Hand-over after the visit to a supplier of worker equipment.

**Who and why.** They equip the logistics staff of a large car maker, who walk 10 km or more a shift and tire in the hips. They want a wearable hip walking aid, worn round the waist and both thighs, that helps to lift the trailing thigh. It must be unpowered: the plant allows no more chargers or batteries.

**Volume and price.** 20,000 a year. The car maker reopens prices every year, so they need 35 euros ex works to start with and room to go down.

**Help**
- At least 1.5 N m must come back to each thigh at 15 degrees behind upright, with the belt anywhere from level to sloping 25 degrees down at the front.
- The wearer trims it by hand, equally on both sides.
- No push when seated, from 60 degrees of thigh flexion.

**Movement**
- Each thigh: 20 degrees back, 110 forward, 30 sideways.

**Fit**
- Waists 780 to 1,000 mm, thighs 360 to 460 mm round. The hip axes must line up with the wearer's hip joints on all of them.
- The hold on the thigh must shift by 65 mm up and down.
- 1 kg at most. Nothing may stand more than 60 mm out from the body at the hip, because of aisles and armrests.

**Loads and life**
- Each hip joint carries 3 N m. The length setting holds 50 N along the leg.
- 2 million strides. Sweat, hall dust, some rain between buildings.
- The cloth is washed, so the mechanism must come off with a common hand tool.

## Design

## What the walking shift asks

The cuff sits about 385 mm from the hip. The 3 N m load is therefore 3 / 0.385 = 7.8 N across the thigh, which a soft band can pass on. Inside the hip unit the levers are short and the forces far larger, and they decide most materials.

The belt's slope matters as much as the torque. I lay the hip unit out for a slope of 24 degrees. A level belt turns it, so a thigh 15 degrees back then looks like 39 degrees to the mechanism.

## Storing a stride without pushing a seated wearer

| Choice | Taken | Alternative | Why it loses |
|---|---|---|---|
| Energy store | Compression spring and cam | Torsion spring round the hip, starting at 30 degrees of flexion | Its torque keeps growing: set for 1.7 N m at 15 degrees back, it gives 1.7 × 74/45 = 2.8 N m at 20 degrees back with a level belt, so the 3 N m limit leaves hardly any trim |
| | | Elastic from belt to thigh, 100 mm ahead of the hip | 2.2 / 0.1 = 22 N along the thigh drags the cuff up |
| Hip alignment | Plates that slide on the webbing | Plates sewn to the pad | Between the waist limits the hip moves (1,000 - 780)/4 = 55 mm along the belt |
| Length lock | Collet on a round rod | Button in a row of holes | Sets only steps, and stops the cuff from swivelling to meet the thigh |

The cam is round in flexion, so sitting is free. From 30 degrees of flexion backward its rate builds up to 11 mm a radian. At 15 degrees back it has pushed the roller 6.2 mm.

- Spring: 2.6 mm wire, 17.5 mm outside, 7.5 working coils. Rate 81,500 × 2.6⁴ / (8 × 14.9³ × 7.5) = 18.8 N/mm.
- Torque: (4.5 preload + 6.2) × 18.8 = 201 N; × 0.011 m = 2.2 N m. With grease at a friction of 0.08, I estimate that 1.95 N m comes back.
- Behind 15 degrees the cam's rate fades, over 70 degrees. The highest force is (4.5 + 11.3 + 1.4) × 18.8 = 323 N, about 880 MPa in the wire. At a constant rate it would be 355 N and about 970 MPa. The price is less help with a level belt.
- With a level belt the rate at 15 degrees back is 11 × (1 - 24/70) = 7.2 mm a radian, and the roller has moved 10.1 mm. Torque: (4.5 + 10.1) × 18.8 = 274 N; × 0.0072 m = 2.0 N m. With the same share lost to friction, 1.75 N m comes back, and at twice that loss still 1.5.
- A fade over 45 degrees would return only 1.2 N m there. It would hold the highest force at 305 N and the spring's margin, with a level belt and full preload, at 1.3; at 323 N the margin is 1.3 × 305 / 323 = 1.2.

An M4 screw moves the spring's seat 1.4 mm in and 1.75 mm out, which sets 1.9 to 2.5 N m. A blade clicks six times a turn on the knob's neck, so both sides are matched by counting from a stop.

## Carrying 323 N in a plastic pod

The roller is a 624 ball bearing in an acetal slider. At full preload the cam also pushes it sideways with 2.5 N m / 24.7 mm, about 100 N, so the channel's upper wall has two buttresses.

The 8 mm pivot can't stand in the base alone. With the cam 11 mm from the middle of a 4 mm deep hub, the pressure would reach 6 × 323 × 11 / (8 × 4²) = 167 MPa, too much for glass-filled nylon. A 1.5 mm steel plate holds the other end. It also closes the channel and ties the tops of the two stop posts.

Two coiled spring pins key the cam to the arm, at radii of 14 and 9 mm. They share 3,000 / 23 = 130 N each, and the unequal radii keep the cam from being fitted upside down.

The cam's tip turns at a radius of 23.7 mm. The channel's lower wall starts about 1 mm outside that circle. The stop sleeves end 0.5 mm below the cam, since the rear one would otherwise stand only 0.3 mm from the tip.

## From hip to thigh

| Axis | Needed | Given |
|---|---|---|
| Hip swing | 3 N m | The arm, 16 × 4 mm, sees 3,000 / 170 mm³ = 18 MPa at its pin hole |
| Sideways hinge | Free | 45 degrees each way on a 5 mm pin in two polymer bushes |
| Length | 50 N | 80 mm of travel, held by the collet |
| Cuff tilt | Free | At least 15 degrees each way on a 3 mm pin |

The rod is 6 mm aluminium 7075 with two bends of 57 degrees, which bring it from the hip to the front of the thigh. If the whole 3 N m reached a screw hole, where 17 mm³ of section is left, the stress would be 176 MPa against a yield near 500.

## Making 20,000 sets under falling prices

At 40,000 of most pieces a year, moulds and dies pay. Carrier, arm, cam, slider, spring, plate and all lock pieces are the same left and right; only base, cover, socket and rod differ from side to side.

| Pieces | Material | Process | What it asks of the shape |
|---|---|---|---|
| Carrier, base, spring seat, cuff bracket | PA6-GF30 | Injection moulding; base painted | Draft, ribs in place of thick walls |
| Cover, knob | ABS | Injection moulding, painted | Parting at rim or skirt |
| Slider, bushes, collar, rod tip | Acetal | Injection moulding | Drafted cores; pin holes reamed, collar tapped |
| Collet | PA6 | Injection moulding | Slits open to one end |
| Tube plug | TPE | Injection moulding | Low barb |
| Arm, socket | Aluminium A380 | Die casting | Middle-plane parting on the arm; reamed bores |
| Cam | Sintered steel | Sintering, hardened track | One level, no steps |
| Shaft, preload screw | Steel C10C | Cold heading | Round stems, short heads |
| Plate | Steel DC01 | Stamping | Flat, round holes |
| Spring | Spring steel | Coiling, peening | Ground ends |
| Rod | Aluminium 7075 | Bending | Both bends at 65 mm radius |
| Tube | Aluminium 6061 | Turning | Plain tube, one thread |
| Stop sleeves | TPU | Cut from tube | Plain ring |
| Belt layers, cuff band, straps | Cloth, foam; PP stiffeners | Die cutting | Flat outlines |
| Webbing, keepers | Woven tape | Hot-cut | Constant width |

Bought parts are the bearing, pins, screws, nuts, inserts, clips, washers, hinge bushes, buckle, binding and ribbed elastic.

## Webbing in place of cables

There is nothing to wire. The only run to plan is the 38 mm webbing: one length from buckle to buckle, tacked at the middle of the back. It weaves through two slots in each wing, so the carriers slide when slack and bind under pull. Each tail is folded under a keeper.

## Building it with a slack spring

1. Sew the pad and tack the webbing.
2. Set the inserts into the base with heat, press the shaft in, and push the stop sleeves onto their posts. Add the pinned arm and cam between washers.
3. With the arm forward, lay in slider, spring, seat and nut. The seat can go back 4.7 mm and the preload is 4.5 mm, so the spring lies slack.
4. Screw the plate down, clip the shaft, then run the preload screw in and fit its clip. Close the cover and screw the pod to its carrier.
5. Build rod, lock, tube and cuff, and pin them to the arm. Thread the belt.

For washing, three M4 screws free each pod, and the cuff's straps unhook and slip out of their bracket. The highest two screws sit 50 mm below the webbing's middle and the pad ends about 36 mm below it there, so a hex key reaches them from the body side. The plate keeps the spring in with the cover off.

## Check against the brief

| Target | Verdict |
|---|---|
| 1.5 N m returned at 15 degrees back | Met on estimate with the knob in its middle setting: about 1.95 at slopes of 12 to 25 degrees, and 1.75 with a level belt |
| Trim by hand, equal sides | Met: 27 clicks between stops |
| No push from 60 degrees | Met: free from 54 degrees with a level belt, earlier with a sloping one |
| 20 back, 110 forward | Met: at least 26 and 124 |
| 30 sideways | About 35 by estimate; to be tested on wearers |
| Waist, thigh | Met: 730 (where the pad's ends meet) to 1,150, and 320 to 520 mm |
| Hip axes line up | Met along the belt: the carriers need to slide 15 mm back and 40 forward, and can go about 30 and 50. Not shown in height, where the pivot hangs a fixed 60 mm below the webbing's middle and it depends on how high the belt is worn; if trials on wearers show a miss, the carrier needs a height setting |
| 65 mm shift | Met: 80 × cos 19° = 76 mm down the thigh |
| 1 kg | Met on estimate: 0.85 to 0.9 kg, to be weighed |
| 60 mm at the hip | Met: 54 mm from the belt's inner face |
| 3 N m | Arm and rod: met for a single load, at 18 MPa against a yield near 160 and 176 against 500; fatigue at the rod's threaded holes has to be worked out. Hinge and collet: to be tested |
| 50 N along the leg | To be tested; it depends on the collet's friction |
| 2 million strides | To be tested. Estimated spring margin 1.7, but 1.2 with a level belt and full preload |
| Sweat, dust, rain | To be tested; shaft, plate and preload screw are zinc plated, but spring and cam are not, and the arm's slot is open. The spring needs a zinc-flake coat and the slot a seal; neither is in the model yet. The cam is blackened and greased, and needs a coat too if the test shows rust |
| Unpowered; off for washing | Met |
| 20,000 a year, 35 euros | Not costed: parts, tooling and assembly have to be priced to show the 35 euros and any room below. Shared left and right pieces, the one-level sintered cam, headed shaft and moulded slider serve it |

The main weak spot is force against a stop. There is no slip clutch; I estimate that the rod bends at 34 N on the cuff and the arm at 19 N sideways. The stops lie beyond the wearer's usual reach, but with a level belt the rear one is only 6 degrees past the 20 asked for. This stays open: before release the link needs a slip clutch, or a stronger rod and arm.

design.py (build123d, millimetres) builds the pieces and their assembly, and ends with product, the parts list, where each made piece names the folder of its shop programs. Its other words: bodies: what moves as one, the first standing still; joins: how the copies of a body hold; joints: a tree, each at 0 in the pose drawn; stops: copies that meet at the end of a range; followers: pushed along until they touch; springs: their two ends; order: each copy with the way it comes from, and how far; show: about six seconds of the product at work; stands: false if it is held, hung or bolted down; mounted: what a wall, door or bench holds; limbs: a latch, tab or flap that bends as part of its piece; yearly: how many are made in a year; spec: the ratings, loads, sizes and flows of such a product; drives: what moves each axis; tools: tool points with their payload. Part 1 of 2:

FILE: design.py
"""Walking booster: a spring-driven hip aid with a waist belt, two cam pods, two rods and two thigh cuffs."""

import functools
from itertools import accumulate
from math import acos, asin, atan2, cos, degrees, dist, hypot, pi, radians, sin, tan

from build123d import *


BELT_CENTRE, BELT_TILT = (2, 0, 478.5), 24
FLEXION = {"left": 30, "right": 0}
LET_OUT = {"left": 0, "right": 24}  # length setting, from the middle of its travel
CUFF_SWIVEL = {"left": 22, "right": 2}

# No motor: as the leg trails, a cam on its arm loads a spring in the pod, which then lifts the thigh forward.
# Torque = spring force x cam rate. At 15 degrees of extension it is 2.2 N m (the knob sets 1.9 to 2.5), still 2.2 if the belt
# slopes only 12 degrees and 2.0 if it is level; none beyond 30 degrees of flexion. The cuff, 385 from the hip, pulls with 4 to 7 N.
# Cam, channel, bushes, washers and the preload screw's thread and tip are greased for life with a PTFE silicone grease
# that is safe for plastics (friction 0.08): of the 2.2 N m, 1.95 come back to the leg.

# Ranges. The stops lie beyond the wearer's reach, since the link bears only 34 N on the cuff, and 19 N sideways.
HIP_EXTENSION, HIP_FLEXION = 50, 125  # with the belt worn level, 26 degrees of extension are left
SIDE_SWING = 45  # takes the cuff 240 outward and 200 inward, some 35 degrees of the thigh
CUFF_TILT, LENGTH_TRAVEL = 15, 80

# Belt: a rounded rectangle in plan, 840 round as worn; it closes from 700 to 1150. Layers are given from its inner face outward.
BELT_A, BELT_B, BELT_R = 118, 135, 100
PAD_GAP, PAD_TOP, PAD_FRONT_DROP, PAD_BACK_DROP, PAD_CORNER = 110, 36, 30, 44, 28
LINING, FOAM, STIFFENER, FACE = (0, 1), (1, 6), (6, 7), (7, 8)
STIFFENER_FROM, STIFFENER_TO, STIFFENER_H, STIFFENER_CORNER = 25, 310, 48, 15
BINDING_LAP, BINDING_BEAD = 8, 1.3
WEB_W, WEB_T, WEB_BEND = 38, 1.2, 1.8
WEB_CHORD = 69  # degrees round the belt's corner
TAIL_FOLDS, TAIL_END = (-21, -4.5), -19  # each 180 long tail lies in three layers between buckle and wing
BAND_FROM, BAND_TO, RIB_PITCH, RIB_H = -38, 60, 3.3, 0.5  # from the middle of the side, forward
BAND_W, BAND_T, BAND_HEM = 45, 0.7, 2
KEEPER_W, KEEPER_T, KEEPER_AT = 12, 0.8, -12
BUCKLE_L, BUCKLE_H, BUCKLE_T, BUCKLE_BAR, BUCKLE_BAR_PITCH, BUCKLE_OUT = 76, 45, 11, 3.6, 9.5, 14
BUCKLE_MOUTH, BUCKLE_END, BUCKLE_NOTCH = -15, 16, 3

# Carrier
CARRIER_OUT, CARRIER_T = 10.5, 3
WING_ANGLE, WING_FLAT, WING_H, WING_CROWN = 42, 24, 50, 1.1
WING_SLOTS, WING_SLOT_W, WING_SLOT_H = (4.5, 14.5), 5, 40  # for 38 mm webbing
CLIP_TOP, CLIP_WINDOW, CLIP_BEAD, CLIP_BEAD_H = 31, (11, 3.5), 2.6, 0.8
PIVOT_DROP, SEAT_D, SEAT_H = 60, 60, 5
MOUNT_PCD, MOUNT_ANGLES = 40, (30, 150, 270)  # three M4
CARRIER_GATE = 16  # above the pivot, under the pod

# Pod: X along the tail, Y up, Z away from the body, origin on the hip axis in the back face
POD_DROOP = 27  # of the tail below the belt's line
POD_RIM = [(104, 8), (82, 19), (60, 29), (40, 37), (20, 43), (-4, 45), (-26, 42), (-42, 31), (-48, 13), (-47, -4),
           (-37, -18), (-25, -30), (-10, -39), (8, -41), (25, -36), (42, -27), (60, -18), (82, -14), (104, -8)]
PANEL_FOOT = [(104, 5), (82, 11), (60, 19), (40, 24), (20, 27), (-1, 29), (-18, 29), (-29, 22), (-34, 10), (-31, -3),
              (-23, -12), (-13, -17), (-2, -21), (11, -25), (25, -24), (42, -17), (60, -11), (82, -8), (104, -5)]
PANEL_TOP = [(104, 2.5), (82, 7), (60, 14), (40, 20), (20, 23), (0, 25), (-14, 25), (-23, 20), (-27, 10), (-25, 0),
             (-19, -7), (-11, -12), (-2, -16), (10, -19), (24, -17), (42, -10), (60, -5), (82, -3), (104, -2.5)]
TAIL_X = POD_RIM[0][0]
PART_Z, RIM_Z = 10.5, 12.5
FOOT_Z, FOOT_FALL, TOP_Z, TOP_FALL = 27.5, 0.08, 32.5, 0.115  # height at the axis, and its fall along the tail
POD_WALL, BASE_TAPER, LIP_H = 2, 4, 1.5
TAIL_SCREWS = [(87, 6.5), (87, -5.6)]
FRONT_SCREWS = [(14, 34), (33, -22.8)]  # behind the carrier

# Inside the pod
SHAFT_D, SHAFT_HEAD_D, SHAFT_HEAD_H, SHAFT_L = 8, 12, 2.5, 22.7
HUB_Z, WASHER_T = 4, 0.5
BUSH_D, BUSH_L, FLANGE_D, FLANGE_T = 10, 4.8, 14, 1.5
ARM_T, CAM_T, PLATE_T, END_PLAY, SLOT_PLAY = 4, 6, 1.5, 0.4, 1.2
ARM_Z = HUB_Z + WASHER_T + FLANGE_T + ARM_T / 2
AXIS_Z = ARM_Z + ARM_T / 2 + CAM_T / 2  # cam, roller, spring and preload screw
PLATE_Z = AXIS_Z + CAM_T / 2 + FLANGE_T + WASHER_T + END_PLAY
CLIP_Z, CLIP_T, CLIP_GROOVE = PLATE_Z + PLATE_T + 0.3, 0.9, 7  # DIN 6799 7
CAM_R, CAM_RATE, CAM_START, CAM_EASE = 12, 11, 30, 25  # mm a radian, from this flexion backward
CAM_PEAK, CAM_FADE = -15, 70  # behind this flexion the rate dies away over so many degrees, which spares the spring
CAM_HEEL = (19.5, -2)
DOWEL_D, DOWEL_PLACES = 3, [(14, 0), (9, 100)]  # radius and angle; the radii differ, so a cam that is turned over doesn't fit
PIN_PRESS, HINGE_PRESS = 0.03, 0.01  # of solid pins: in plastics, and in the die casting
ROLLER_D, ROLLER_W, ROLLER_BORE = 13, 5, 4  # bearing 624
ROLLER_BOSS_D, ROLLER_BOSS_H = 6, 0.24  # on the slider's cheeks, for the inner ring alone
SLIDER_W, SLIDER_H, SLIDER_L, SPIGOT_D, SPIGOT_L = 19, 10, 9.5, 12.1, 4.5
SPRING_D, SPRING_WIRE, SPRING_COILS, SPRING_FREE, SPRING_FITTED = 17.5, 2.6, 7.5, 45.5, 41
SEAT_X, SEAT_T, SEAT_POCKET = CAM_R + ROLLER_D / 2 + SLIDER_L + SPRING_FITTED, 2.5, 1  # the screw's tip stands 1 inside the spring
SLIDE_PLAY, CHANNEL_WALL, CHANNEL_END, WINDOW_W, LEAD_IN = 0.2, 1.8, 50, 15, 0.6
NUT_X, NUT_AF, NUT_H, NUT_WALL, THRUST_WALL = 77.5, 7, 3.2, 1.3, 2.7  # ISO 4032 M4; the seat can go back 4.7, so the spring is laid in slack
PRELOAD_D, PRELOAD_PITCH, PRELOAD_THREAD, PRELOAD_TIP_R, PRELOAD_HEAD = 4, 0.7, 22, 2.5, (5.5, 3)
TURNS_OUT, TURNS_IN = 2.5, 2  # from the middle setting, at six clicks a turn
STOP_CLIP_GROOVE, STOP_CLIP_D, STOP_CLIP_T = 2.3, 6, 0.6  # DIN 6799 2.3
CLICK_X, CLICK_T = (94, 99), 1.2
CHANNEL_SCREWS = [(36, 13.8), (36, -13.8)]
BUTTRESSES = (21.5, 27.5)  # behind the channel's upper wall, which takes the cam's side thrust
BOSS_D, PILOT_D, TOWER_D, TOWER_Z, SCREW_SEAT_Z = 6, 2.3, 9.4, 5, 3  # for 2.9 thread-forming screws
PILOT_TOP = 17
INSERT_HOLE, INSERT_L, INSERT_BOSS_D = 5.6, 4, 10.5  # for a short M4 heat-set insert, 6.3 over its knurl
STOP_RADII, STOP_POST_D = (26.5, 30), 8.4  # flexion, extension
STOP_D, STOP_BORE, STOP_L = 12, 8, 4.5  # the sleeve is stretched over its post, and ends below the cam
KNOB_D, KNOB_L, KNOB_SKIRT = 12.6, 9.5, 3
KNOB_FLUTES, NECK_AF, NECK_L, NECK_HOLE = 12, 6.5, 12, 7.9

# Arm and socket. The hinge lies square to the arm, nearly fore and aft, as the hip's own sideways axis does.
ARM_W, ARM_L, ARM_BEND = 16, 59, 37
ARM_HUB_R, DOWEL_BOSS_R = CAM_R - 0.5, 4  # the hub stays inside the cam's track, so the roller clears it at any end play
ARM_UPRIGHT = 245  # the arm's direction in the pod with the thigh upright
FORK_W, FORK_GAP, FORK_RAMP, LUG_R, LUG_EAR = 18, 10.7, 8, 5, 6
KNUCKLE_W, HINGE_D, HINGE_BUSH_D, HINGE_BUSH_L, HINGE_CLEAR = 9.8, 5, 6, 4, 0.4
SOCKET_L, SOCKET_W, SOCKET_FLANGE_T, BARREL_D, BARREL_FROM = 37, 17, 5, 11, 8.2
SOCKET_BORE_FROM, SOCKET_SCREWS, SOCKET_BOSS_Z = 13, (19.5, 29.5), 5.8

# Rod: straight, turn, bend, straight, turn, bend, straight
ROD_D, ROD_R, ROD_BEND = 6, 65, 57
ROD_STRAIGHTS, ROD_TURNS = (42, 31, 154), (35, 77)

# Tube and length lock: Z up the tube, origin on the cuff's pin
TUBE_D, TUBE_BORE, TUBE_TOP, TUBE_FOOT, TUBE_THREAD, LOCK_PITCH = 12, 9, 102, 20, 9, 1  # M12 x 1
COLLAR_D, COLLAR_SKIRT, COLLAR_L, COLLAR_TOP_D, COLLAR_LAP = 18, 11, 19, 11.5, 7
COLLET_D, COLLET_SLEEVE, COLLET_FLANGE, COLLET_CONE, COLLET_TIP_D = 10.4, 6, 4.5, 5.5, 8.2
CUFF_PIN_D, TUBE_CHAMFER = 3, 0.3
TIP_PIN_D, ROD_DRILL, ROD_REAM = 2, ROD_D - 0.1, ROD_D + 0.03
TIP_L = TUBE_TOP - COLLET_SLEEVE - CUFF_PIN_D / 2 - LENGTH_TRAVEL

# Cuff: X toward the thigh. 430 round as worn; the straps draw it in to 320 and let it out to 520.
CUFF_R, CUFF_T, CUFF_SLANT = 70, 3, 19
CUFF_LEVEL_TO, CUFF_FROM, CUFF_NARROW, CUFF_WIDE, CUFF_WIDENS = 29.5, 70, 30, 45, (92, 112)
BRACKET_W, BRACKET_H, BRACKET_CORNER, CHEEK_T, CHEEK_TOP, CHEEK_FRONT, CHEEK_BLEND = 66, 40, 13, 3, 30, 4, 4
STRAP_W, STRAP_T, STRAP_FOLD, STRAP_SEWN_TO, STRAP_TO = 25, 1.2, 22.5, 100, 145
STRAP_SLOT_Y, STRAP_SLOT = 23.8, (4.8, 27)  # for 25 mm hook tape
BRACKET_X = (TUBE_D / 2 + BRACKET_H / 2 * sin(radians(CUFF_TILT))) / cos(radians(CUFF_TILT))
CUFF_X = BRACKET_X + CUFF_T / 2 + CUFF_R

UP = (Align.CENTER, Align.CENTER, Align.MIN)


def polar(r, angle):
    return r * cos(radians(angle)), r * sin(radians(angle))


def ease(t):
    t = min(max(t, 0), 1)
    return t * t * (3 - 2 * t)


def press_hole(pin):
    """The reamed size for a pressed ISO 2338 pin."""
    return pin - min(PIN_PRESS, pin / 100)


def turned(*profile):
    """A solid of revolution about Z from (r, z) corners."""
    with BuildPart() as part:
        with BuildSketch(Plane.XZ):
            Polygon(*profile, align=None)
        revolve(axis=Axis.Z)
    return part.part


def post(d, z0, z1, draft=0.5):
    """A drafted round post from z0 to z1, d across at z1. A negative draft gives a core pin."""
    return turned((0, z0), (d / 2 + abs(z1 - z0) * tan(radians(draft)), z0), (d / 2, z1), (0, z1))


def floor_boss(d, z1, root=0.6):
    """A drafted post that stands on the base's floor, with a blended root."""
    r = d / 2 + (z1 - POD_WALL) * tan(radians(0.5))
    with BuildPart() as part:
        with BuildSketch(Plane.XZ):
            with BuildLine():
                Polyline((r, POD_WALL + root), (d / 2, z1), (0, z1), (0, POD_WALL - 0.5), (r + root, POD_WALL - 0.5), (r + root, POD_WALL - 0.05))
                RadiusArc((r + root, POD_WALL - 0.05), (r, POD_WALL + root), root + 0.1)
            make_face()
        revolve(axis=Axis.Z)
    return part.part


def rib(x0, x1, y0, y1, z0, z1, draft=0.5):
    """A drafted block from z0 to z1, with the given sizes at z1."""
    with BuildPart() as part:
        with BuildSketch(Plane.XY.offset(z1)):
            with Locations(((x0 + x1) / 2, (y0 + y1) / 2)):
                Rectangle(abs(x1 - x0), abs(y1 - y0))
        extrude(amount=z0 - z1, taper=-draft)
    return part.part


def mirrored(shape):
    with BuildPart() as part:
        add(shape)
        mirror(about=Plane.XZ, mode=Mode.REPLACE)
    return part.part


# ---------------------------------------------------------------- cloth


def strip_face(corners, thickness):
    """The section of a strip along a line through (x, y) or (x, y, radius) corners."""
    with BuildSketch() as section:
        with BuildLine(mode=Mode.PRIVATE):
            line = FilletPolyline([c[:2] for c in corners], radius=[c[2] for c in corners[1:-1]])
        for edge in line.edges():
            ends = [(edge @ t, (edge % t).cross(Vector(0, 0, thickness / 2))) for t in (0, 0.5, 1)]
            with BuildLine():
                for side in (1, -1):
                    a, m, b = (p + n * side for p, n in ends)
                    Line(a, b) if edge.geom_type == GeomType.LINE else ThreePointArc(a, m, b)
                for p, n in ends[::2]:
                    Line(p + n, p - n)
            make_face()
    return section.sketch


def cut_shape(start, end, edges, first=0, last=0, step=8):
    """Rows (s, bottom, top) of a cloth piece between edges(s), its ends rounded by first and last."""
    count = round((end - start - first - last) / step)
    quarter = lambda r: [polar(r, 90 * k / n) for n in [max(round(3 * r / step), 8)] for k in range(n)] if r else []
    spots = [(start + first - c, first - s) for c, s in quarter(first)]
    spots += [(start + first + (end - start - first - last) * k / count, 0) for k in range(count + 1)]
    spots += [(end - last + c, last - s) for c, s in reversed(quarter(last))]
    return [(s, edges(s)[0] + inset, edges(s)[1] - inset) for s, inset in spots]


def wrapped(place, rows, layer):
    """A cloth layer bent round a form. place(s, out) is the point in plan; layer gives its two faces."""
    run = [0, *accumulate(dist(a[::2], b[::2]) for a, b in zip(rows, rows[1:]))]
    rails = [Edge.make_spline([(*place(row[0], out), row[edge]) for row in rows], parameters=run)
             for out, edge in ((layer[0], 1), (layer[0], 2), (layer[1], 2), (layer[1], 1))]
    sides = [Face.make_surface_from_curves(a, b) for a, b in zip(rails, rails[1:] + rails[:1])]
    ends = [Face(Wire.make_polygon([rail @ t for rail in rails])) for t in (0, 1)]
    return Solid(Shell(sides + ends)).fix()


# The belt's inner face from the middle of the back to the left front, as (length, angle turned)
BELT_RUN = [(BELT_B - BELT_R, 0), (BELT_R * pi / 2, 90), (2 * (BELT_A - BELT_R), 0), (BELT_R * pi / 2, 90)]
SIDE_S = BELT_RUN[0][0] + BELT_RUN[1][0] + BELT_RUN[2][0] / 2
PAD_S = sum(length for length, _ in BELT_RUN) - (PAD_GAP / 2 - BELT_RUN[0][0])


def on_belt(s, out):
    """The point in plan at s from the middle of the back, positive toward the left."""
    x, y, angle, rest = BELT_A, 0, 0, abs(s)
    for length, turn in BELT_RUN:
        step = min(rest, length)
        if turn:
            after = angle - turn * step / length
            x += BELT_R * (cos(radians(after)) - cos(radians(angle)))
            y += BELT_R * (sin(radians(after)) - sin(radians(angle)))
            angle = after
        else:
            x, y = x + step * sin(radians(angle)), y - step * cos(radians(angle))
        rest -= step
    dx, dy = polar(out, angle)
    return x + dx, (y + dy) * (1 if s >= 0 else -1)


def on_corner(angle, out, along=0):
    """The point in plan at an angle round the belt's left front corner, and along its tangent toward the buckle."""
    c, s = polar(1, angle)
    return BELT_R - BELT_A - (BELT_R + out) * s - along * c, BELT_R - BELT_B - (BELT_R + out) * c + along * s


def pad_rows(step=8):
    drop = lambda s: PAD_BACK_DROP + (PAD_FRONT_DROP - PAD_BACK_DROP) * ease((abs(s) - 100) / 200)
    return cut_shape(-PAD_S, PAD_S, lambda s: (-drop(s), PAD_TOP), PAD_CORNER, PAD_CORNER, step)


def stiffener_rows(step=8):
    edges = lambda s: (-STIFFENER_H / 2, STIFFENER_H / 2)
    return cut_shape(STIFFENER_FROM, STIFFENER_TO, edges, STIFFENER_CORNER, STIFFENER_CORNER, step)


def belt_layer(rows, layer):
    with BuildPart() as part:
        add(wrapped(on_belt, rows, layer))
    return part.part


def make_belt_lining():
    return belt_layer(pad_rows(), LINING)


def make_belt_foam():
    return belt_layer(pad_rows(), FOAM)


def make_belt_stiffener():
    return belt_layer(stiffener_rows(), STIFFENER)


def make_belt_face():
    return belt_layer(pad_rows(), FACE)


def make_edge_binding():
    """Tape folded over the pad's edge; its two ends meet at the middle of the back, below."""
    rows, thick = pad_rows(4), FACE[1]
    lower = [(s, z) for s, z, _ in rows if s > 1]
    edge = [*lower, *((s, z) for s, _, z in reversed(rows)), *((-s, z) for s, z in reversed(lower))]
    line = Wire.make_polygon(edge, close=False)
    count, sections = 190, []
    for k in range(count + 1):
        at = line @ (k / count)
        way = (line @ min((k + 0.3) / count, 1) - line @ max((k - 0.3) / count, 0)).normalized()
        spot = lambda a, out: Vector(*on_belt(at.X, out), at.Y) + outward * a
        along = Vector(*on_belt(at.X + 0.5, 0)) - Vector(*on_belt(at.X - 0.5, 0))
        outward = along.normalized() * way.Y - Vector(0, 0, way.X)
        inner = [spot(-BINDING_LAP, 0), spot(0, 0), spot(0, thick), spot(-BINDING_LAP, thick)]
        bead = [spot(-BINDING_LAP + 1.5, thick + 0.8), spot(-0.5, thick + BINDING_BEAD), spot(2 * BINDING_BEAD, thick / 2),
                spot(-0.5, -BINDING_BEAD), spot(-BINDING_LAP + 1.5, -0.8)]
        sections.append(Wire([*Wire.make_polygon(inner, close=False).edges(), Edge.make_spline([inner[-1], *bead, inner[0]])]))
    with BuildPart() as part:
        add(Solid.make_loft(sections))
    return part.part


def make_side_band():
    """Ribbed elastic, sewn to the pad along both hems: a tunnel for the webbing between the carrier's wings."""
    ribs, under = round((BAND_TO - BAND_FROM) / RIB_PITCH), WEB_T + 0.05
    spot = lambda k, out: on_belt(SIDE_S + BAND_FROM + (BAND_TO - BAND_FROM) * k / ribs, FACE[1] + out)
    rail = lambda out: [spot(k, out) for k in range(ribs + 1)]
    with BuildPart() as part:
        with BuildSketch():
            with BuildLine():
                for k in range(ribs):
                    ThreePointArc(spot(k, under + BAND_T), spot(k + 0.5, under + BAND_T + RIB_H), spot(k + 1, under + BAND_T))
                for k in (0, ribs):
                    Line(spot(k, under), spot(k, under + BAND_T))
                Spline(rail(under))
            make_face()
        extrude(amount=BAND_W / 2 - BAND_HEM, both=True)
        with BuildSketch() as hem:
            with BuildLine():
                for k, out in ((0, 0), (ribs, under + 0.2)):
                    Spline(rail(out))
                    Line(spot(k, 0), spot(k, under + 0.2))
            make_face()
        for way in (1, -1):
            extrude(Pos(0, 0, way * BAND_W / 2) * hem.sketch, amount=(BAND_W - WEB_W) / 2 - 0.3, dir=(0, 0, -way))
    return part.part


WEB_ON_PAD = FACE[1] + WEB_T / 2
WEB_UNDER, WEB_OVER = CARRIER_OUT - WEB_T / 2, CARRIER_OUT + CARRIER_T + WING_CROWN + WEB_T / 2
WEB_FREE = BUCKLE_OUT - BUCKLE_BAR / 2 - 0.1 - WEB_T / 2


def tangents_meet(angle_a, out_a, angle_b, out_b):
    turn = radians(angle_b - angle_a)
    return on_corner(angle_a, out_a, (BELT_R + out_b - (BELT_R + out_a) * cos(turn)) / sin(turn))


def weave(out, radius):
    """The webbing's corners from the side's middle: along the pad, out through one slot of the wing, back through the other, and on at out."""
    first, second = WING_SLOTS
    return [(*tangents_meet(0, WEB_ON_PAD, WING_ANGLE, WEB_ON_PAD), BELT_R + WEB_ON_PAD),
            (*on_corner(WING_ANGLE, WEB_ON_PAD, first - 0.9), WEB_BEND), (*on_corner(WING_ANGLE, WEB_OVER, first + 0.9), WEB_BEND),
            (*on_corner(WING_ANGLE, WEB_OVER, second - 0.9), WEB_BEND), (*on_corner(WING_ANGLE, WEB_UNDER, second + 0.9), WEB_BEND),
            (*tangents_meet(WING_ANGLE, WEB_UNDER, WEB_CHORD, out), 25), (*tangents_meet(WEB_CHORD, out, 90, out), radius)]


WEB_LAYER, WEB_TURN = WEB_T + 0.1, 2 * WEB_BEND + 0.2  # from one layer to the next: lying flat, and at a fold
WEB_TAIL, WEB_ON_BAR = WEB_FREE + WEB_LAYER, 2 * BUCKLE_OUT - WEB_FREE
WEB_TOP = WEB_TAIL + WEB_LAYER + WEB_TURN
WEB_FOLD = BELT_B - BELT_R - BUCKLE_L / 2 + BUCKLE_BAR + WEB_T / 2 + 0.1


def webbing_end():
    """Round the buckle's inner bar and back under its outer one, against which the belt's pull nips the tail; then folded twice."""
    bar, (rear, front) = WEB_FOLD + BUCKLE_BAR_PITCH, TAIL_FOLDS
    fold = lambda angle, out, along: (*on_corner(angle, out, along), WEB_BEND)
    curve = lambda out, radius: (*tangents_meet(WEB_CHORD, out, 90, out), radius)
    return [fold(90, WEB_FREE, bar), fold(90, WEB_ON_BAR, bar), fold(90, WEB_ON_BAR, WEB_FOLD + 4), fold(90, WEB_TAIL, WEB_FOLD + 1),
            curve(WEB_TAIL, 80 + WEB_T), fold(WEB_CHORD, WEB_TAIL, rear), fold(WEB_CHORD, WEB_TAIL + WEB_TURN, rear),
            curve((WEB_TAIL + WEB_TOP) / 2, 70), fold(90, WEB_TOP - WEB_TURN, front), fold(90, WEB_TOP, front),
            curve(WEB_TOP, 70), on_corner(WEB_CHORD, WEB_TOP, TAIL_END)]


def adjusting_webbing_corners():
    """One length from buckle to buckle, tacked to the pad only at the middle of the back. The carriers slide on it to meet the wearer's hips."""
    behind = [(-c[0], *c[1:]) for c in reversed(weave(WEB_ON_PAD, BELT_R + WEB_ON_PAD))]
    left = [*behind, *weave(WEB_FREE, 80), *webbing_end()]
    return [*((c[0], -c[1], *c[2:]) for c in reversed(left)), *left]


def strip(corners, thickness, width):
    section = strip_face(corners, thickness)
    with BuildPart() as part:
        extrude(section, amount=width / 2, both=True, dir=(0, 0, 1))
    return part.part


def make_adjusting_webbing():
    return strip(adjusting_webbing_corners(), WEB_T, WEB_W)


def keeper_corners():
    x, y, r = WEB_W / 2 + KEEPER_T, (WEB_TOP - WEB_FREE + WEB_T + KEEPER_T) / 2, 1.5 * KEEPER_T
    return [(0.2, -y), (x, -y, r), (x, y, r), (-x, y, r), (-x, -y, r), (-0.2, -y)]


def make_keeper():
    return strip(keeper_corners(), KEEPER_T, KEEPER_W)


def buckle_frame(side, length):
    """The ladder lock of a buckle half, for 38 mm webbing: two rails with two bars across, the outer one raised."""
    with BuildPart() as part:
        with Locations((0, side * (BUCKLE_L - length + 0.8) / 2)):
            Box(BUCKLE_T - 2, length + 0.8, BUCKLE_H)
        fillet(part.edges().filter_by(Axis.Z).group_by(Axis.Y)[-1 if side > 0 else 0], 4)
        chamfer(part.faces().filter_by(Axis.Z).edges(), 0.7)
        with Locations((0, side * (BUCKLE_L - length + 5) / 2)):
            Box(BUCKLE_T, length - 1, WEB_W + 1.5, mode=Mode.SUBTRACT)
        with BuildSketch():
            with Locations([(-raised, side * (BUCKLE_L / 2 - BUCKLE_BAR / 2 - BUCKLE_BAR_PITCH * k)) for k, raised in enumerate((WEB_T, 0))]):
                RectangleRounded(BUCKLE_BAR, BUCKLE_BAR, 1.2)
        extrude(amount=WEB_W / 2 + 1.2, both=True)
    return part.part


def make_buckle_socket():
    frame = buckle_frame(1, BUCKLE_L / 2 - BUCKLE_END + 1)
    with BuildPart() as part:
        with BuildSketch(Plane.XZ.offset(-BUCKLE_MOUTH)):
            RectangleRounded(BUCKLE_T, BUCKLE_H + 0.6, 2.5)
            RectangleRounded(BUCKLE_T - 3.6, BUCKLE_H - 3.4, 1, mode=Mode.SUBTRACT)
        extrude(amount=BUCKLE_MOUTH - BUCKLE_END)
        chamfer([e for f in part.faces().filter_by(Axis.Y) for e in f.outer_wire().edges()], 0.7)
        with Locations([Pos(0, BUCKLE_NOTCH, z) * Rot(0, 90, 0) for z in (BUCKLE_H / 2 + 2, -BUCKLE_H / 2 - 2)]):
            Cylinder(9, 2 * BUCKLE_T, mode=Mode.SUBTRACT)
        add(frame)
    return part.part


def make_buckle_tongue():
    frame, top = buckle_frame(-1, BUCKLE_L / 2 + BUCKLE_MOUTH - 0.2), BUCKLE_H / 2
    with BuildPart() as part:
        add(frame)
        with BuildSketch(Plane.YZ.shift_origin((0, BUCKLE_MOUTH, 0))):
            Polygon((-1, top - 6), (12, top - 6), (27, top - 10), (28, top - 6), (22, top - 1.2), (9.8, top - 0.2),
                    (9.8, top - 3), (-1, top - 3), align=None)
            mirror(about=Plane.XZ)
            with Locations((12, 0)):
                Rectangle(26, 7)
        extrude(amount=BUCKLE_T / 2 - 2.1, both=True)
    return part.part


# ---------------------------------------------------------------- carrier

CARRIER_Y = -BELT_B - CARRIER_OUT - CARRIER_T
SEAT_PLANE = Plane((0, CARRIER_Y - SEAT_H, -PIVOT_DROP), x_dir=(1, 0, 0), z_dir=(0, -1, 0))


def wing_plane(side):
    """On the inner face of a wing's flat end: X toward its tip, Y up or down, Z outward."""
    a, b = (Vector(-side * x, y) for x, y in (on_corner(WING_ANGLE, CARRIER_OUT, t) for t in (0, 1)))
    return Plane(a, x_dir=b - a, z_dir=(side * sin(radians(WING_ANGLE)), -cos(radians(WING_ANGLE)), 0))


def carrier_corners(out, beyond=0):
    front = [on_corner(WING_ANGLE, out, WING_FLAT + beyond), (*tangents_meet(0, out, WING_ANGLE, out), BELT_R + out)]
    return [*front, *((-c[0], *c[1:]) for c in reversed(front))]


def carrier_recess():
    blank = post(SEAT_D - 1.4 * CARRIER_T, -SEAT_H - 2 * CARRIER_T, -CARRIER_T, 20)
    with BuildPart() as part:
        add(blank)
        fillet(part.edges().group_by(Axis.Z)[-1], CARRIER_T / 2)
    return SEAT_PLANE * part.part


def make_carrier():
    plate = strip(carrier_corners(CARRIER_OUT + CARRIER_T / 2), CARRIER_T, 4 * PIVOT_DROP)
    seat, recess, half = SEAT_PLANE * post(SEAT_D, -SEAT_H - 2, 0, 20), carrier_recess(), WING_H / 2
    wing = [(37, -18, 24), (88, half - 2, 6), (92, CLIP_TOP, 4), (107, CLIP_TOP, 4), (109, half - 2, 2), (120, half - 2, 1),
            (120, -half, 1), (88, -half, 22), (49, -80, 70)]  # corners as (x, z, radius)
    outline = [(0, -114, 42), *((-x, z, r) for x, z, r in reversed(wing)), (0, -8, 45), *wing]
    with BuildPart() as part:
        with BuildSketch(Plane.XZ.offset(-CARRIER_Y + 1)):
            with BuildLine():
                FilletPolyline([c[:2] for c in outline], radius=[c[2] for c in outline], close=True)
            make_face()
        extrude(amount=-56, taper=0.7)
        add(plate, mode=Mode.INTERSECT)
        inner = [e for face in part.faces() if face.normal_at().Y > 0.7 and face.area > 300 for e in face.edges()]
        fillet([e for e in inner if inner.count(e) == 1], 1)  # the edge toward the body
        add(seat)
        fillet(part.edges(Select.NEW), 2)
        add(recess, mode=Mode.SUBTRACT)
        with BuildSketch(SEAT_PLANE):
            Circle(SHAFT_HEAD_D / 2 + 0.1)  # pilots the pod
            with Locations([polar(MOUNT_PCD / 2, a) for a in MOUNT_ANGLES]):
                Circle(4.5 / 2)
        extrude(amount=-CARRIER_T, mode=Mode.SUBTRACT)
        for side in (1, -1):
            for middle, z, size in wing_windows():
                with BuildSketch(wing_plane(side).offset(-0.1)):
                    with Locations((middle, side * z)):
                        Rectangle(*size)
                extrude(amount=CARRIER_T + 0.2, mode=Mode.SUBTRACT)
            with BuildSketch(wing_plane(side).offset(CARRIER_T)):
                with Locations((sum(WING_SLOTS) / 2, 0)):
                    Rectangle(WING_SLOTS[1] - WING_SLOTS[0] - WING_SLOT_W, WING_SLOT_H + 6)  # the middle bar's crown
            extrude(amount=WING_CROWN, taper=50)
            middle, z, (wide, high) = wing_windows()[-1]
            for step, size in (((0, high + CLIP_BEAD + 0.2), (wide + 1, CLIP_BEAD)), ((wide + CLIP_BEAD + 0.2, 0), (CLIP_BEAD, high + CLIP_BEAD))):
                for way in (0.5, -0.5):  # the beads round the clip's window
                    with BuildSketch(wing_plane(side).offset(CARRIER_T)):
                        with Locations((middle + way * step[0], side * z + way * step[1])):
                            Rectangle(*size)
                    extrude(amount=CLIP_BEAD_H, taper=50)
    return part.part


def wing_windows():
    return [*((t, 0, (WING_SLOT_W, WING_SLOT_H)) for t in WING_SLOTS), (sum(WING_SLOTS) / 2, WING_H / 2 + 1.2, CLIP_WINDOW)]


# ---------------------------------------------------------------- pod shells


def inset(points, by, tail):
    """A pod contour moved inward; by may depend on x. Its open end stands at tail."""
    out = []
    for k, (x, y) in enumerate(points):
        way = (Vector(points[min(k + 1, len(points) - 1)]) - Vector(points[max(k - 1, 0)])).normalized()
        d = by(x) if callable(by) else by
        out.append((x - way.Y * d, y + way.X * d))
    return [(tail, out[0][1]), *out[1:-1], (tail, out[-1][1])]


def blend(a, b, t):
    return [(p[0] + (q[0] - p[0]) * t, p[1] + (q[1] - p[1]) * t) for p, q in zip(a, b)]


def contour(points, z, fall=0):
    """A section of the pod, z high at the hip axis and falling toward the tail."""
    run = [0, *accumulate(dist(a, b) for a, b in zip(blend(POD_RIM, PANEL_FOOT, 0.5), blend(POD_RIM, PANEL_FOOT, 0.5)[1:]))]
    spots = [Vector(x, y, z - fall * x) for x, y in points]
    return Wire([Edge.make_spline(spots, parameters=run), Edge.make_line(spots[-1], spots[0])])


@functools.cache
def cover_body(wall=0):
    """Rim, skirt and raised panel as one solid; with a wall, the room inside."""
    def section(points, z, fall, inward, down):
        return contour(inset(points, inward * wall, TAIL_X - wall - (z - fall * TAIL_X - down * wall - PART_Z) / 30), z - down * wall, fall)
    edge = inset(POD_RIM, 0.15, TAIL_X)
    rim = [section(POD_RIM, PART_Z, 0, 0.85, 0.5), section(edge, RIM_Z, 0, 0.85, 0.2)]
    skirt = [rim[1], section(blend(edge, PANEL_FOOT, 0.45), RIM_Z + 0.52 * (FOOT_Z - RIM_Z), 0.52 * FOOT_FALL, 0.75, 0.65),
             section(PANEL_FOOT, FOOT_Z, FOOT_FALL, 0.75, 0.7)]
    panel = [skirt[2], *(section(blend(PANEL_FOOT, PANEL_TOP, t), FOOT_Z + h * (TOP_Z - FOOT_Z), FOOT_FALL + h * (TOP_FALL - FOOT_FALL), inward, down)
                         for t, h, inward, down in ((0.1, 0.42, 0.8, 0.7), (0.45, 0.82, 0.6, 0.9), (1, 1, 0.3, 1)))]
    with BuildPart() as part:
        for sections in (rim, skirt, panel):
            add(Solid.make_loft(sections))
    return part.part


def arm_angle(flexion):
    return ARM_UPRIGHT - flexion


STOPS = [polar(r, arm_angle(flexion) + way * degrees(asin((ARM_W + STOP_D) / 2 / r)))
         for r, flexion, way in zip(STOP_RADII, (HIP_FLEXION, -HIP_EXTENSION), (-1, 1))]
COVER_SCREWS, PLATE_SCREWS = [*FRONT_SCREWS, *TAIL_SCREWS], [*STOPS, *CHANNEL_SCREWS]
INSERTS = [polar(MOUNT_PCD / 2, a + POD_DROOP) for a in MOUNT_ANGLES]


@functools.cache
def cover_bosses():
    """Four screw bosses, and a peg that keeps the preload nut down"""
    boss, peg = post(BOSS_D, TOP_Z, TOWER_Z), post(2.6, TOP_Z, AXIS_Z + 4.3)
    pilots = [Pos(at) * post(PILOT_D + 0.15, PILOT_TOP, TOWER_Z, -0.5) for at in COVER_SCREWS]
    limit = cover_body(POD_WALL / 2) + rib(-60, TAIL_X, -50, 50, 0, PART_Z, 0)
    with BuildPart() as part:
        with Locations(COVER_SCREWS):
            add(boss)
        with Locations((NUT_X + NUT_H / 2, 0)):
            add(peg)
        add(limit, mode=Mode.INTERSECT)
        add(pilots, mode=Mode.SUBTRACT)
    return part.part


def arm_sweep():
    """The sector that the arm passes through, in the pod's plan."""
    a, b, clear = arm_angle(HIP_FLEXION), arm_angle(-HIP_EXTENSION), ARM_W / 2 + 1.5
    edge = lambda angle, side, r: tuple(Vector(polar(r, angle)) + Vector(polar(clear, angle + 90 * side)))
    with BuildSketch() as sector:
        Polygon(edge(a, -1, 25), edge(a, -1, 70), *(polar(90, a + (b - a) * t) for t in (1 / 3, 2 / 3)), edge(b, 1, 70), edge(b, 1, 25), align=None)
    return sector.sketch


def rim_notches():
    """The arm's way under the cover's rim, and the knob's through the tail's end"""
    sweep = arm_sweep()
    with BuildPart() as part:
        with BuildSketch(Plane.YZ.offset(TAIL_X - 2 * POD_WALL)):
            with Locations((0, AXIS_Z)):
                Circle(NECK_HOLE / 2)
                Rectangle(NECK_HOLE, 3, align=(Align.CENTER, Align.MAX))
        extrude(amount=3 * POD_WALL)
        extrude(Pos(0, 0, ARM_Z + ARM_T / 2 + SLOT_PLAY) * sweep, amount=-2 * SLOT_PLAY, dir=(0, 0, 1))
    return part.part


@functools.cache
def make_left_cover():
    outside, room, bosses, notches = cover_body(), cover_body(POD_WALL), cover_bosses(), rim_notches()
    with BuildPart() as part:
        add(outside)
        add(room, mode=Mode.SUBTRACT)
        add(notches, mode=Mode.SUBTRACT)
        add(bosses)
    return part.part


def make_right_cover():
    return mirrored(make_left_cover())


@functools.cache
def base_body(wall=0):
    """The base's tub, which tapers toward the body; with a wall, the room inside."""
    taper = lambda x: 1.2 + (BASE_TAPER - 1.2) * ease((70 - x) / 60)
    heights = (wall, PART_Z + LIP_H + 1) if wall else (0, PART_Z)
    sections = [contour(inset(POD_RIM, lambda x: 1.4 * wall + taper(x) * (1 - z / heights[1]), TAIL_X - 1.4 * wall - 1 + z / heights[1]), z) for z in heights]
    with BuildPart() as part:
        add(Solid.make_loft(sections, ruled=True))
    return part.part


@functools.cache
def base_lip():
    """Stands inside the cover's rim"""
    by = 0.85 * POD_WALL + 0.25
    with BuildPart() as part:
        extrude(Face(contour(inset(POD_RIM, by, TAIL_X - POD_WALL - 0.25), PART_Z)), amount=LIP_H, dir=(0, 0, 1))
    return part.part


@functools.cache
def base_openings():
    """The arm's slot in the front wall, and the notch for the knob's neck."""
    sweep = arm_sweep()
    with BuildPart() as part:
        extrude(Pos(0, 0, ARM_Z - ARM_T / 2 - SLOT_PLAY) * sweep, amount=10, dir=(0, 0, 1), taper=-3)
        with Locations((TAIL_X - POD_WALL, 0, PART_Z)):
            Box(3 * POD_WALL, NECK_HOLE + 0.4, 2 * LIP_H, align=UP)
        with BuildSketch(Plane.YZ.offset(TAIL_X - 2 * POD_WALL)):
            with Locations((0, AXIS_Z)):
                Circle(NECK_HOLE / 2)
        extrude(amount=3 * POD_WALL)
    return part.part


CLICK_Y, CLICK_TOP = NECK_AF / 2 - 0.04, AXIS_Z + 2


def tie_rib(a, b):
    """A low rib on the base's floor from one boss to another."""
    return Pos(a) * Rot(0, 0, degrees(atan2(b[1] - a[1], b[0] - a[0]))) * rib(0, dist(a, b), -0.8, 0.8, POD_WALL - 0.5, TOWER_Z - 0.3)


@functools.cache
def base_fittings():
    """Hub, bosses, stop posts, spring channel, nut box, and the blade that clicks on the knob's neck"""
    guide, rail = SLIDER_W / 2 + SLIDE_PLAY, AXIS_Z - SLIDER_H / 2 - SLIDE_PLAY
    z0, nut_end, limit = POD_WALL - 0.5, NUT_X + NUT_H, base_body(POD_WALL / 2)
    cross_walls = [rib(x0, x1, -25, 25, z0, PART_Z - 0.5) for x0, x1 in ((NUT_X - NUT_WALL + 0.1, NUT_X), (nut_end + 0.5, nut_end + THRUST_WALL - 0.3))]
    hub, tower = floor_boss(2 * SHAFT_D, HUB_Z, 1), floor_boss(TOWER_D, TOWER_Z)
    insert_boss, plate_post = floor_boss(INSERT_BOSS_D, TOWER_Z + 0.5), floor_boss(BOSS_D + 0.4, PLATE_Z)
    stop_post = tower + post(STOP_POST_D, POD_WALL, PLATE_Z)  # its top is screwed to the steel plate
    channel = [rib(x, x + 1.5, guide + 1, guide + 7, z0, PLATE_Z - 2) for x in BUTTRESSES]
    for side, start in ((1, 16.5), (-1, 23)):  # the lower wall clears the cam's tip
        channel += [rib(start, CHANNEL_END, side * (guide + 0.05), side * (guide + CHANNEL_WALL), z0, PLATE_Z),
                    rib(start + 1, CHANNEL_END - 1, side * WINDOW_W / 2, side * (guide + 0.5), z0, rail),
                    rib(CHANNEL_END - 2, NUT_X - 0.6, side * (WINDOW_W / 2 + 0.1), side * (guide - 0.3), z0, rail)]
    lead_in = rib(15, CHANNEL_END + 1, -guide - LEAD_IN, guide + LEAD_IN, PLATE_Z - 3 * LEAD_IN, PLATE_Z, -25)
    nut_box = rib(NUT_X - NUT_WALL, nut_end + THRUST_WALL, -NUT_AF / 2 - 2, NUT_AF / 2 + 2, z0, AXIS_Z + 3.5)
    pocket = rib(NUT_X - 0.25, nut_end + 0.1, -NUT_AF / 2 - 0.25, NUT_AF / 2 + 0.25, POD_WALL + 0.5, AXIS_Z + 4, -0.5)
    slot = rib(NUT_X - 3, nut_end + THRUST_WALL + 1, -2.2, 2.2, AXIS_Z - 2.15, AXIS_Z + 4, -0.5)
    nut_rest = rib(NUT_X - 0.6, nut_end + 1, -0.7, 0.7, z0, AXIS_Z - 4.2)
    click = rib(*CLICK_X, CLICK_Y, CLICK_Y + CLICK_T, z0, CLICK_TOP)
    ties = [tie_rib(STOPS[0], FRONT_SCREWS[0]), tie_rib(STOPS[1], CHANNEL_SCREWS[1])]
    with BuildPart() as part:
        add(cross_walls)
        with Locations(COVER_SCREWS):
            add(tower)
        add(limit, mode=Mode.INTERSECT)
        add([hub, nut_box, click, *channel, *ties])
        for places, boss in ((STOPS, stop_post), (INSERTS, insert_boss), (CHANNEL_SCREWS, plate_post)):
            with Locations(places):
                add(boss)
        for cut in (lead_in, pocket, slot):
            add(cut, mode=Mode.SUBTRACT)
        add(nut_rest)
    return part.part


def base_holes():
    """Holes that are cored from inside"""
    return [post(SHAFT_D - 0.1, 0, HUB_Z, 0), *(Pos(at) * post(PILOT_D + 0.15, POD_WALL, PLATE_Z, -0.5) for at in PLATE_SCREWS),
            *(Pos(at) * post(3.2, SCREW_SEAT_Z, TOWER_Z, 0) for at in COVER_SCREWS)]


def base_counterbores():
    """Cored from behind. An insert's hole has a lead-in, room for the melt, and a lip that keeps it from the arm"""
    r, floor = INSERT_HOLE / 2, INSERT_L + 0.7
    insert = turned((0, 0), (r + 0.4, 0), (r, 0.4), (r, floor), (2.2, floor), (2.2, TOWER_Z + 0.5), (0, TOWER_Z + 0.5))
    relief = Pos(polar(CARRIER_GATE, 90 + POD_DROOP)) * post(5, 0, 0.3, 45)  # clears the scar of the carrier's gate
    return [*(Pos(at) * post(5.9, 0, SCREW_SEAT_Z, 1) for at in COVER_SCREWS), *(Pos(at) * insert for at in INSERTS), relief]


@functools.cache
def make_left_base():
    outside, lip, room, openings = base_body(), base_lip(), base_body(POD_WALL), base_openings()
    fittings, holes = base_fittings(), base_holes() + base_counterbores()
    with BuildPart() as part:
        add([outside, lip])
        add([room, openings], mode=Mode.SUBTRACT)
        add(fittings)
        add(holes, mode=Mode.SUBTRACT)
    return part.part


def make_right_base():
    return mirrored(make_left_base())


# ---------------------------------------------------------------- spring drive


def shaft_profile():
    r, head = SHAFT_D / 2 - 0.015, SHAFT_HEAD_D / 2
    return [(0, -SHAFT_HEAD_H), (head - 0.4, -SHAFT_HEAD_H), (head, 0.4 - SHAFT_HEAD_H), (head, 0),
            (r, 0), (r, SHAFT_L - 0.5), (r - 0.5, SHAFT_L), (0, SHAFT_L)]


def make_pivot_shaft():
    blank, groove = turned(*shaft_profile()), ring(CLIP_GROOVE, SHAFT_HEAD_D, CLIP_T + 0.05)
    with BuildPart() as part:
        add(blank)
        with Locations((0, 0, CLIP_Z)):
            add(groove, mode=Mode.SUBTRACT)
    return part.part


def make_bush():
    """Its bore closes by 0.08 when it is pressed in."""
    bore, r = SHAFT_D / 2 + 0.12, BUSH_D / 2 + 0.04
    return turned((bore + 0.3, -FLANGE_T), (FLANGE_D / 2, -FLANGE_T), (FLANGE_D / 2, 0), (r, 0), (r, BUSH_L - 0.5), (r - 0.2, BUSH_L),
                  (bore, BUSH_L), (bore, 0.3 - FLANGE_T))


def lift(flexion):
    """How far the cam has pushed the roller."""
    back = max(CAM_START - flexion, 0)
    rise = back ** 2 / (2 * CAM_EASE) if back < CAM_EASE else back - CAM_EASE / 2
    return CAM_RATE * radians(rise - max(CAM_PEAK - flexion, 0) ** 2 / (2 * CAM_FADE))


def cam_point(flexion):
    """Where the roller touches the cam, in the arm's frame."""
    centre = lambda f: Vector(polar(CAM_R + ROLLER_D / 2 + lift(f), -arm_angle(f)))
    way = (centre(flexion + 0.01) - centre(flexion - 0.01)).normalized()
    return centre(flexion) + Vector(-way.Y, way.X) * (ROLLER_D / 2)


DOWELS = [polar(*place) for place in DOWEL_PLACES]


def cam_outline():
    """Base circle, rising track, and a heel over the arm for the outer dowel."""
    track = [cam_point(f) for f in range(CAM_START, -HIP_EXTENSION - 6, -5)]  # to 5 degrees beyond the stop
    foot = polar(CAM_R, degrees(atan2(CAM_HEEL[1], CAM_HEEL[0]) - acos(CAM_R / hypot(*CAM_HEEL))))
    with BuildSketch() as outline:
        with BuildLine():
            Spline(track)
            Polyline(track[-1], CAM_HEEL, foot)
            ThreePointArc(foot, polar(CAM_R, 90 - arm_angle(CAM_START)), track[0])
        make_face()
        for corner, radius in ((track[-1], 2), (CAM_HEEL, 4)):
            fillet(outline.vertices().sort_by_distance(corner)[0], radius)
    return outline.sketch


def make_cam():
    outline = cam_outline()
    with BuildPart() as part:
        extrude(outline, amount=CAM_T / 2, both=True, dir=(0, 0, 1))
        Cylinder(BUSH_D / 2, CAM_T, mode=Mode.SUBTRACT)
        with Locations(DOWELS):
            Cylinder(DOWEL_D / 2, CAM_T, mode=Mode.SUBTRACT)
    return part.part


SLIDER_PART_X = ROLLER_D / 2 + 0.7


def slider_moulding():
    """Origin on the roller's axis; X toward the spring."""
    nose, back = SLIDER_H / 2 - 0.5, Plane.YZ.offset(SLIDER_PART_X)
    spigot = Rot(0, 90, 0) * post(SPIGOT_D - 0.3, SLIDER_L, SLIDER_L + SPIGOT_L, 2)
    flange = Rot(0, 90, 0) * post(SPRING_D - 0.2, SLIDER_PART_X, SLIDER_L, 1)
    core = Rot(0, 90, 0) * post(SPIGOT_D - 4, SLIDER_L - 0.5, SLIDER_L + SPIGOT_L, -1)
    ring_face = ROLLER_W / 2 + 0.05
    bosses = [post(ROLLER_BOSS_D, way * (ring_face + 2 * ROLLER_BOSS_H), way * ring_face, 55) for way in (1, -1)]
    with BuildPart() as part:
        with BuildSketch(back):
            RectangleRounded(SLIDER_W, SLIDER_H, 0.6)
        extrude(amount=-SLIDER_PART_X - nose, taper=0.5)
        with BuildSketch():
            Circle(nose)
            Polygon((-3, -3), (0, -SLIDER_W / 2 - 1), (SLIDER_L, -SLIDER_W), (SLIDER_L, SLIDER_W), (0, SLIDER_W / 2 + 1), (-3, 3), align=None)
        extrude(amount=SLIDER_H, both=True, mode=Mode.INTERSECT)
        with BuildSketch(back):
            RectangleRounded(SLIDER_W, SLIDER_H, 0.6)
        extrude(amount=SLIDER_L - SLIDER_PART_X, taper=0.5)
        add([flange, spigot])
        add(core, mode=Mode.SUBTRACT)
        with BuildSketch(back):
            Rectangle(ROLLER_D + 0.6, 2 * (ring_face + ROLLER_BOSS_H - SLIDER_PART_X * tan(radians(0.5))))
        extrude(amount=-SLIDER_PART_X - nose - 1, taper=-0.5, mode=Mode.SUBTRACT)
        add(bosses)  # low enough to strip off the core
    return part.part


def make_slider():
    moulding = slider_moulding()
    with BuildPart() as part:
        add(moulding)
        Cylinder(press_hole(ROLLER_BORE) / 2, 2 * SLIDER_H, mode=Mode.SUBTRACT)
    return part.part


def domed(r, radius, z, *rest):
    """A solid of revolution whose lower end, at z, is a dome of that radius out to r; the rest are (r, z) corners."""
    rim = (r, z + radius - (radius ** 2 - r ** 2) ** 0.5)
    with BuildPart() as part:
        with BuildSketch(Plane.XZ):
            with BuildLine():
                RadiusArc((0, z), rim, -radius)
                Polyline(rim, *rest, (0, z))
            make_face()
        revolve(axis=Axis.Z)
    return part.part


def seat_pocket():
    """A cup for the preload screw's round tip, with a lead-in."""
    r = PRELOAD_D / 2 + 0.2
    return Rot(0, 90, 0) * domed(r - 0.05, PRELOAD_TIP_R + 0.5, -SEAT_POCKET, (r, SEAT_T - LEAD_IN), (r + LEAD_IN, SEAT_T), (0, SEAT_T))

def make_spring_seat():
    """Origin in the face that the spring bears on; X toward the knob. Its ears ride on the base's rails, and its keel between them."""
    disc = Rot(0, 90, 0) * post(SPRING_D - 0.2, 0, SEAT_T, 1)
    spigot = Rot(0, 90, 0) * post(SPIGOT_D - 0.3, 0, -SPIGOT_L, 2)
    pocket, hollow = seat_pocket(), Rot(0, 90, 0) * post(SPIGOT_D - 4, -SEAT_POCKET - SEAT_T, -SPIGOT_L, -2)
    with BuildPart() as part:
        with BuildSketch(Plane.YZ):
            with Locations((0, -SLIDER_H / 2)):
                RectangleRounded(SLIDER_W, SLIDER_H / 2 + 1, 0.6, align=(Align.CENTER, Align.MIN))
            RectangleRounded(WINDOW_W - SLIDE_PLAY, SPRING_D / 2 + 0.2, 1.5, align=(Align.CENTER, Align.MAX))
        extrude(amount=SEAT_T, taper=0.5)
        add([disc, spigot])
        add([pocket, hollow], mode=Mode.SUBTRACT)
    return part.part


def spring_length(side):
    return SPRING_FITTED - lift(FLEXION[side])


def spring(length):
    """18.8 N/mm, 84 N fitted, 323 N (880 MPa) at most; ground, shot-peened and preset."""
    return turned((SPRING_D / 2 - SPRING_WIRE, 0), (SPRING_D / 2, 0), (SPRING_D / 2, length), (SPRING_D / 2 - SPRING_WIRE, length))


def make_left_spring():
    return spring(spring_length("left"))


def make_right_spring():
    return spring(spring_length("right"))


PLATE_PRONG = [(41, 18.3, 3), (43, 12.5, 2), (CHANNEL_END, 12, 1.5), (CHANNEL_END, WINDOW_W / 2, 1), (24, WINDOW_W / 2, 2)]
PLATE_OUTLINE = [(-10, -6, 8), (17, -23.5, 6), (28.7, -23.5, 3), (28.7, -18.3, 1.5), *((x, -y, r) for x, y, r in PLATE_PRONG),
                 *reversed(PLATE_PRONG), (6, 31.5, 6), (-5, 31.5, 5)]
PLATE_HOLES = [((0, 0), SHAFT_D + 0.1), *((at, 3.2) for at in PLATE_SCREWS)]


def make_retaining_plate():
    with BuildPart() as part:
        with BuildSketch():
            with BuildLine():
                FilletPolyline([c[:2] for c in PLATE_OUTLINE], radius=[c[2] for c in PLATE_OUTLINE], close=True)
            make_face()
            for at, d in PLATE_HOLES:
                with Locations(at):
                    Circle(d / 2, mode=Mode.SUBTRACT)
        extrude(amount=PLATE_T / 2, both=True, dir=(0, 0, 1))
    return part.part


def make_stop_sleeve():
    return ring(STOP_BORE, STOP_D, STOP_L)


KNOB_X = TAIL_X + TURNS_IN * PRELOAD_PITCH + KNOB_SKIRT  # turned right in, the knob meets the tail's end
PRELOAD_L = KNOB_X - SEAT_X + SEAT_POCKET
STOP_CLIP_Z = NUT_X - NUT_WALL - 0.05 - TURNS_OUT * PRELOAD_PITCH - STOP_CLIP_T - KNOB_X  # turned right out, the clip meets the nut box


def preload_blank(thread=PRELOAD_D - 0.65 * PRELOAD_PITCH):
    """The screw as headed, or with its thread rolled up to that diameter. Origin under the head."""
    shank, end = (PRELOAD_D - 0.65 * PRELOAD_PITCH) / 2, PRELOAD_THREAD - PRELOAD_L
    rolled = [(thread / 2, 1 - PRELOAD_L), (thread / 2, end), (shank, end)] if thread > 2 * shank else []
    stem = domed(shank, PRELOAD_TIP_R, -PRELOAD_L, *rolled, (shank, 0), (0, 0))
    with BuildPart() as part:
        with BuildSketch():
            RegularPolygon(PRELOAD_HEAD[0] / 2, 6, major_radius=False)
        extrude(amount=PRELOAD_HEAD[1])
        add(stem)
    return part.part


def make_preload_screw():
    """M4, with a round tip and a groove for the clip that keeps it in."""
    blank, groove = preload_blank(PRELOAD_D), ring(STOP_CLIP_GROOVE, 2 * PRELOAD_D, STOP_CLIP_T + 0.05)
    with BuildPart() as part:
        add(blank)
        with Locations((0, 0, STOP_CLIP_Z)):
            add(groove, mode=Mode.SUBTRACT)
    return part.part


def knob_body():
    """The tail's round tip. Origin under the screw's head."""
    r, top = KNOB_D / 2, KNOB_L - KNOB_SKIRT
    flute = post(2, -KNOB_SKIRT, top, -1)
    with BuildPart() as part:
        with BuildSketch(Plane.XZ):
            with BuildLine():
                Polyline((1.5, top), (0, top), (0, -KNOB_SKIRT), (r, -KNOB_SKIRT), (r - 0.1, top - r + 1.6))
                RadiusArc((r - 0.1, top - r + 1.6), (1.5, top), -(r - 1.4))
            make_face()
        revolve(axis=Axis.Z)
        with PolarLocations(r + 0.45, KNOB_FLUTES, 180 / KNOB_FLUTES):
            add(flute, mode=Mode.SUBTRACT)
        with BuildSketch(Plane.XY.offset(-KNOB_SKIRT)):
            RegularPolygon(NECK_AF / 2, 6, major_radius=False)  # the base's blade clicks on its flats
        extrude(amount=-NECK_L, taper=0.5)
    return part.part


def make_knob():
    body, screw = knob_body(), make_preload_screw()
    with BuildPart() as part:
        add(body)
        add(screw, mode=Mode.SUBTRACT)  # moulded round the screw's head
    return part.part


# ---------------------------------------------------------------- leg link

FORK = Pos(ARM_L, 0)  # the hinge in the arm's frame
KNEE = Rot(0, 0, ARM_BEND)  # the hinge in the socket's frame
SHOULDER_X, SOCKET_DRAFT = LUG_R + HINGE_CLEAR, 3
SHOULDER_EDGE = (SHOULDER_X + SOCKET_FLANGE_T / 2 * tan(radians(SOCKET_DRAFT)), SOCKET_FLANGE_T / 2)
LUG_LEAN = SIDE_SWING + degrees(atan2(*SHOULDER_EDGE[::-1]) - acos(LUG_R / hypot(*SHOULDER_EDGE)))


def fork_lugs():
    """Two lugs whose sloping noses meet the socket's shoulder at the ends of its swing."""
    x, z = polar(LUG_R, LUG_LEAN)
    half = [(x, z), (x - (LUG_EAR - z) * tan(radians(LUG_LEAN)), LUG_EAR), (0.3, LUG_EAR), (-FORK_RAMP, ARM_T / 2 - 0.2)]
    draft = (LUG_EAR + 0.5) * tan(radians(3))
    slabs = [rib(-2 * FORK_RAMP, 2 * LUG_R, side * (FORK_GAP / 2 + draft), side * (FORK_W / 2 - draft), 0, way * (LUG_EAR + 0.5), 3)
             for side in (1, -1) for way in (1, -1)]
    with BuildPart() as part:
        with BuildSketch(Plane.XZ):
            with BuildLine():
                ThreePointArc((x, -z), (LUG_R, 0), (x, z))
                Polyline(*half, *((u, -v) for u, v in reversed(half)))
            make_face()
        extrude(amount=FORK_W, both=True)
        add(Part() + slabs, mode=Mode.INTERSECT)
    return FORK * part.part


def arm_casting():
    lugs = fork_lugs()
    half = [(0, ARM_W / 2), (ARM_L - 2 * FORK_RAMP, ARM_W / 2), (ARM_L - FORK_RAMP, FORK_W / 2 - 0.3), (ARM_L - SHOULDER_X, FORK_W / 2 - 0.3)]
    with BuildPart() as part:
        with BuildSketch() as plan:
            Circle(ARM_HUB_R)
            Polygon(*((x, -y) for x, y in half), *reversed(half), align=None)
            fillet([v for v in plan.vertices() if 0 < v.X < ARM_HUB_R], 25)
            with Locations(DOWELS[1]):
                Circle(DOWEL_BOSS_R)  # round the inner spring pin, under the cam's lobe
            fillet(plan.vertices().sort_by_distance(DOWELS[1])[:2], DOWEL_BOSS_R)
            Circle(BUSH_D / 2 - 0.3, mode=Mode.SUBTRACT)
        extrude(amount=ARM_T / 2, both=True)
        add(lugs)
    return part.part


def make_arm():
    casting = arm_casting()
    with BuildPart() as part:
        add(casting)
        Cylinder(BUSH_D / 2, ARM_T, mode=Mode.SUBTRACT)
        with Locations(DOWELS):
            Cylinder(DOWEL_D / 2, ARM_T, mode=Mode.SUBTRACT)
        with Locations(FORK * Rot(90, 0, 0)):
            Cylinder(HINGE_BUSH_D / 2, FORK_W + 2, mode=Mode.SUBTRACT)
    return part.part


def socket_core():
    """The drafted core for the rod's bore, with its lead-in."""
    r, tip = ROD_DRILL / 2, SOCKET_BORE_FROM + 2.5
    return Rot(0, 90, 0) * turned((0, tip), (r - 1.3, tip), (r - 0.85, tip + 0.5), (r - 0.25, SOCKET_L - 0.75), (r + 0.5, SOCKET_L), (0, SOCKET_L))


def socket_flange():
    """The plate that the barrel lies on: a round nose, and behind, the shoulder and the neck to the knuckle."""
    half, neck, nose = SOCKET_W / 2, KNUCKLE_W / 2 - 0.1, SOCKET_L - 1.5 - SOCKET_W / 2
    inside = (half + SHOULDER_X * sin(radians(ARM_BEND))) / cos(radians(ARM_BEND))
    behind = [(KNEE * Pos(at)).position for at in ((SHOULDER_X, FORK_W / 2), (SHOULDER_X, neck), (0, neck), (0, -neck), (SHOULDER_X, -neck), (SHOULDER_X, -inside))]
    with BuildPart() as part:
        with BuildSketch():
            with BuildLine():
                Polyline((nose, half), *behind, (nose, -half))
                ThreePointArc((nose, -half), (nose + half, 0), (nose, half))
            make_face()
        extrude(amount=SOCKET_FLANGE_T / 2, taper=SOCKET_DRAFT, dir=(0, 0, 1))
        fillet([e for e in part.faces().sort_by(Axis.Z)[-1].edges() if e.bounding_box().max.X > nose - 1], 1.2)
        mirror(about=Plane.XY)
    return part.part
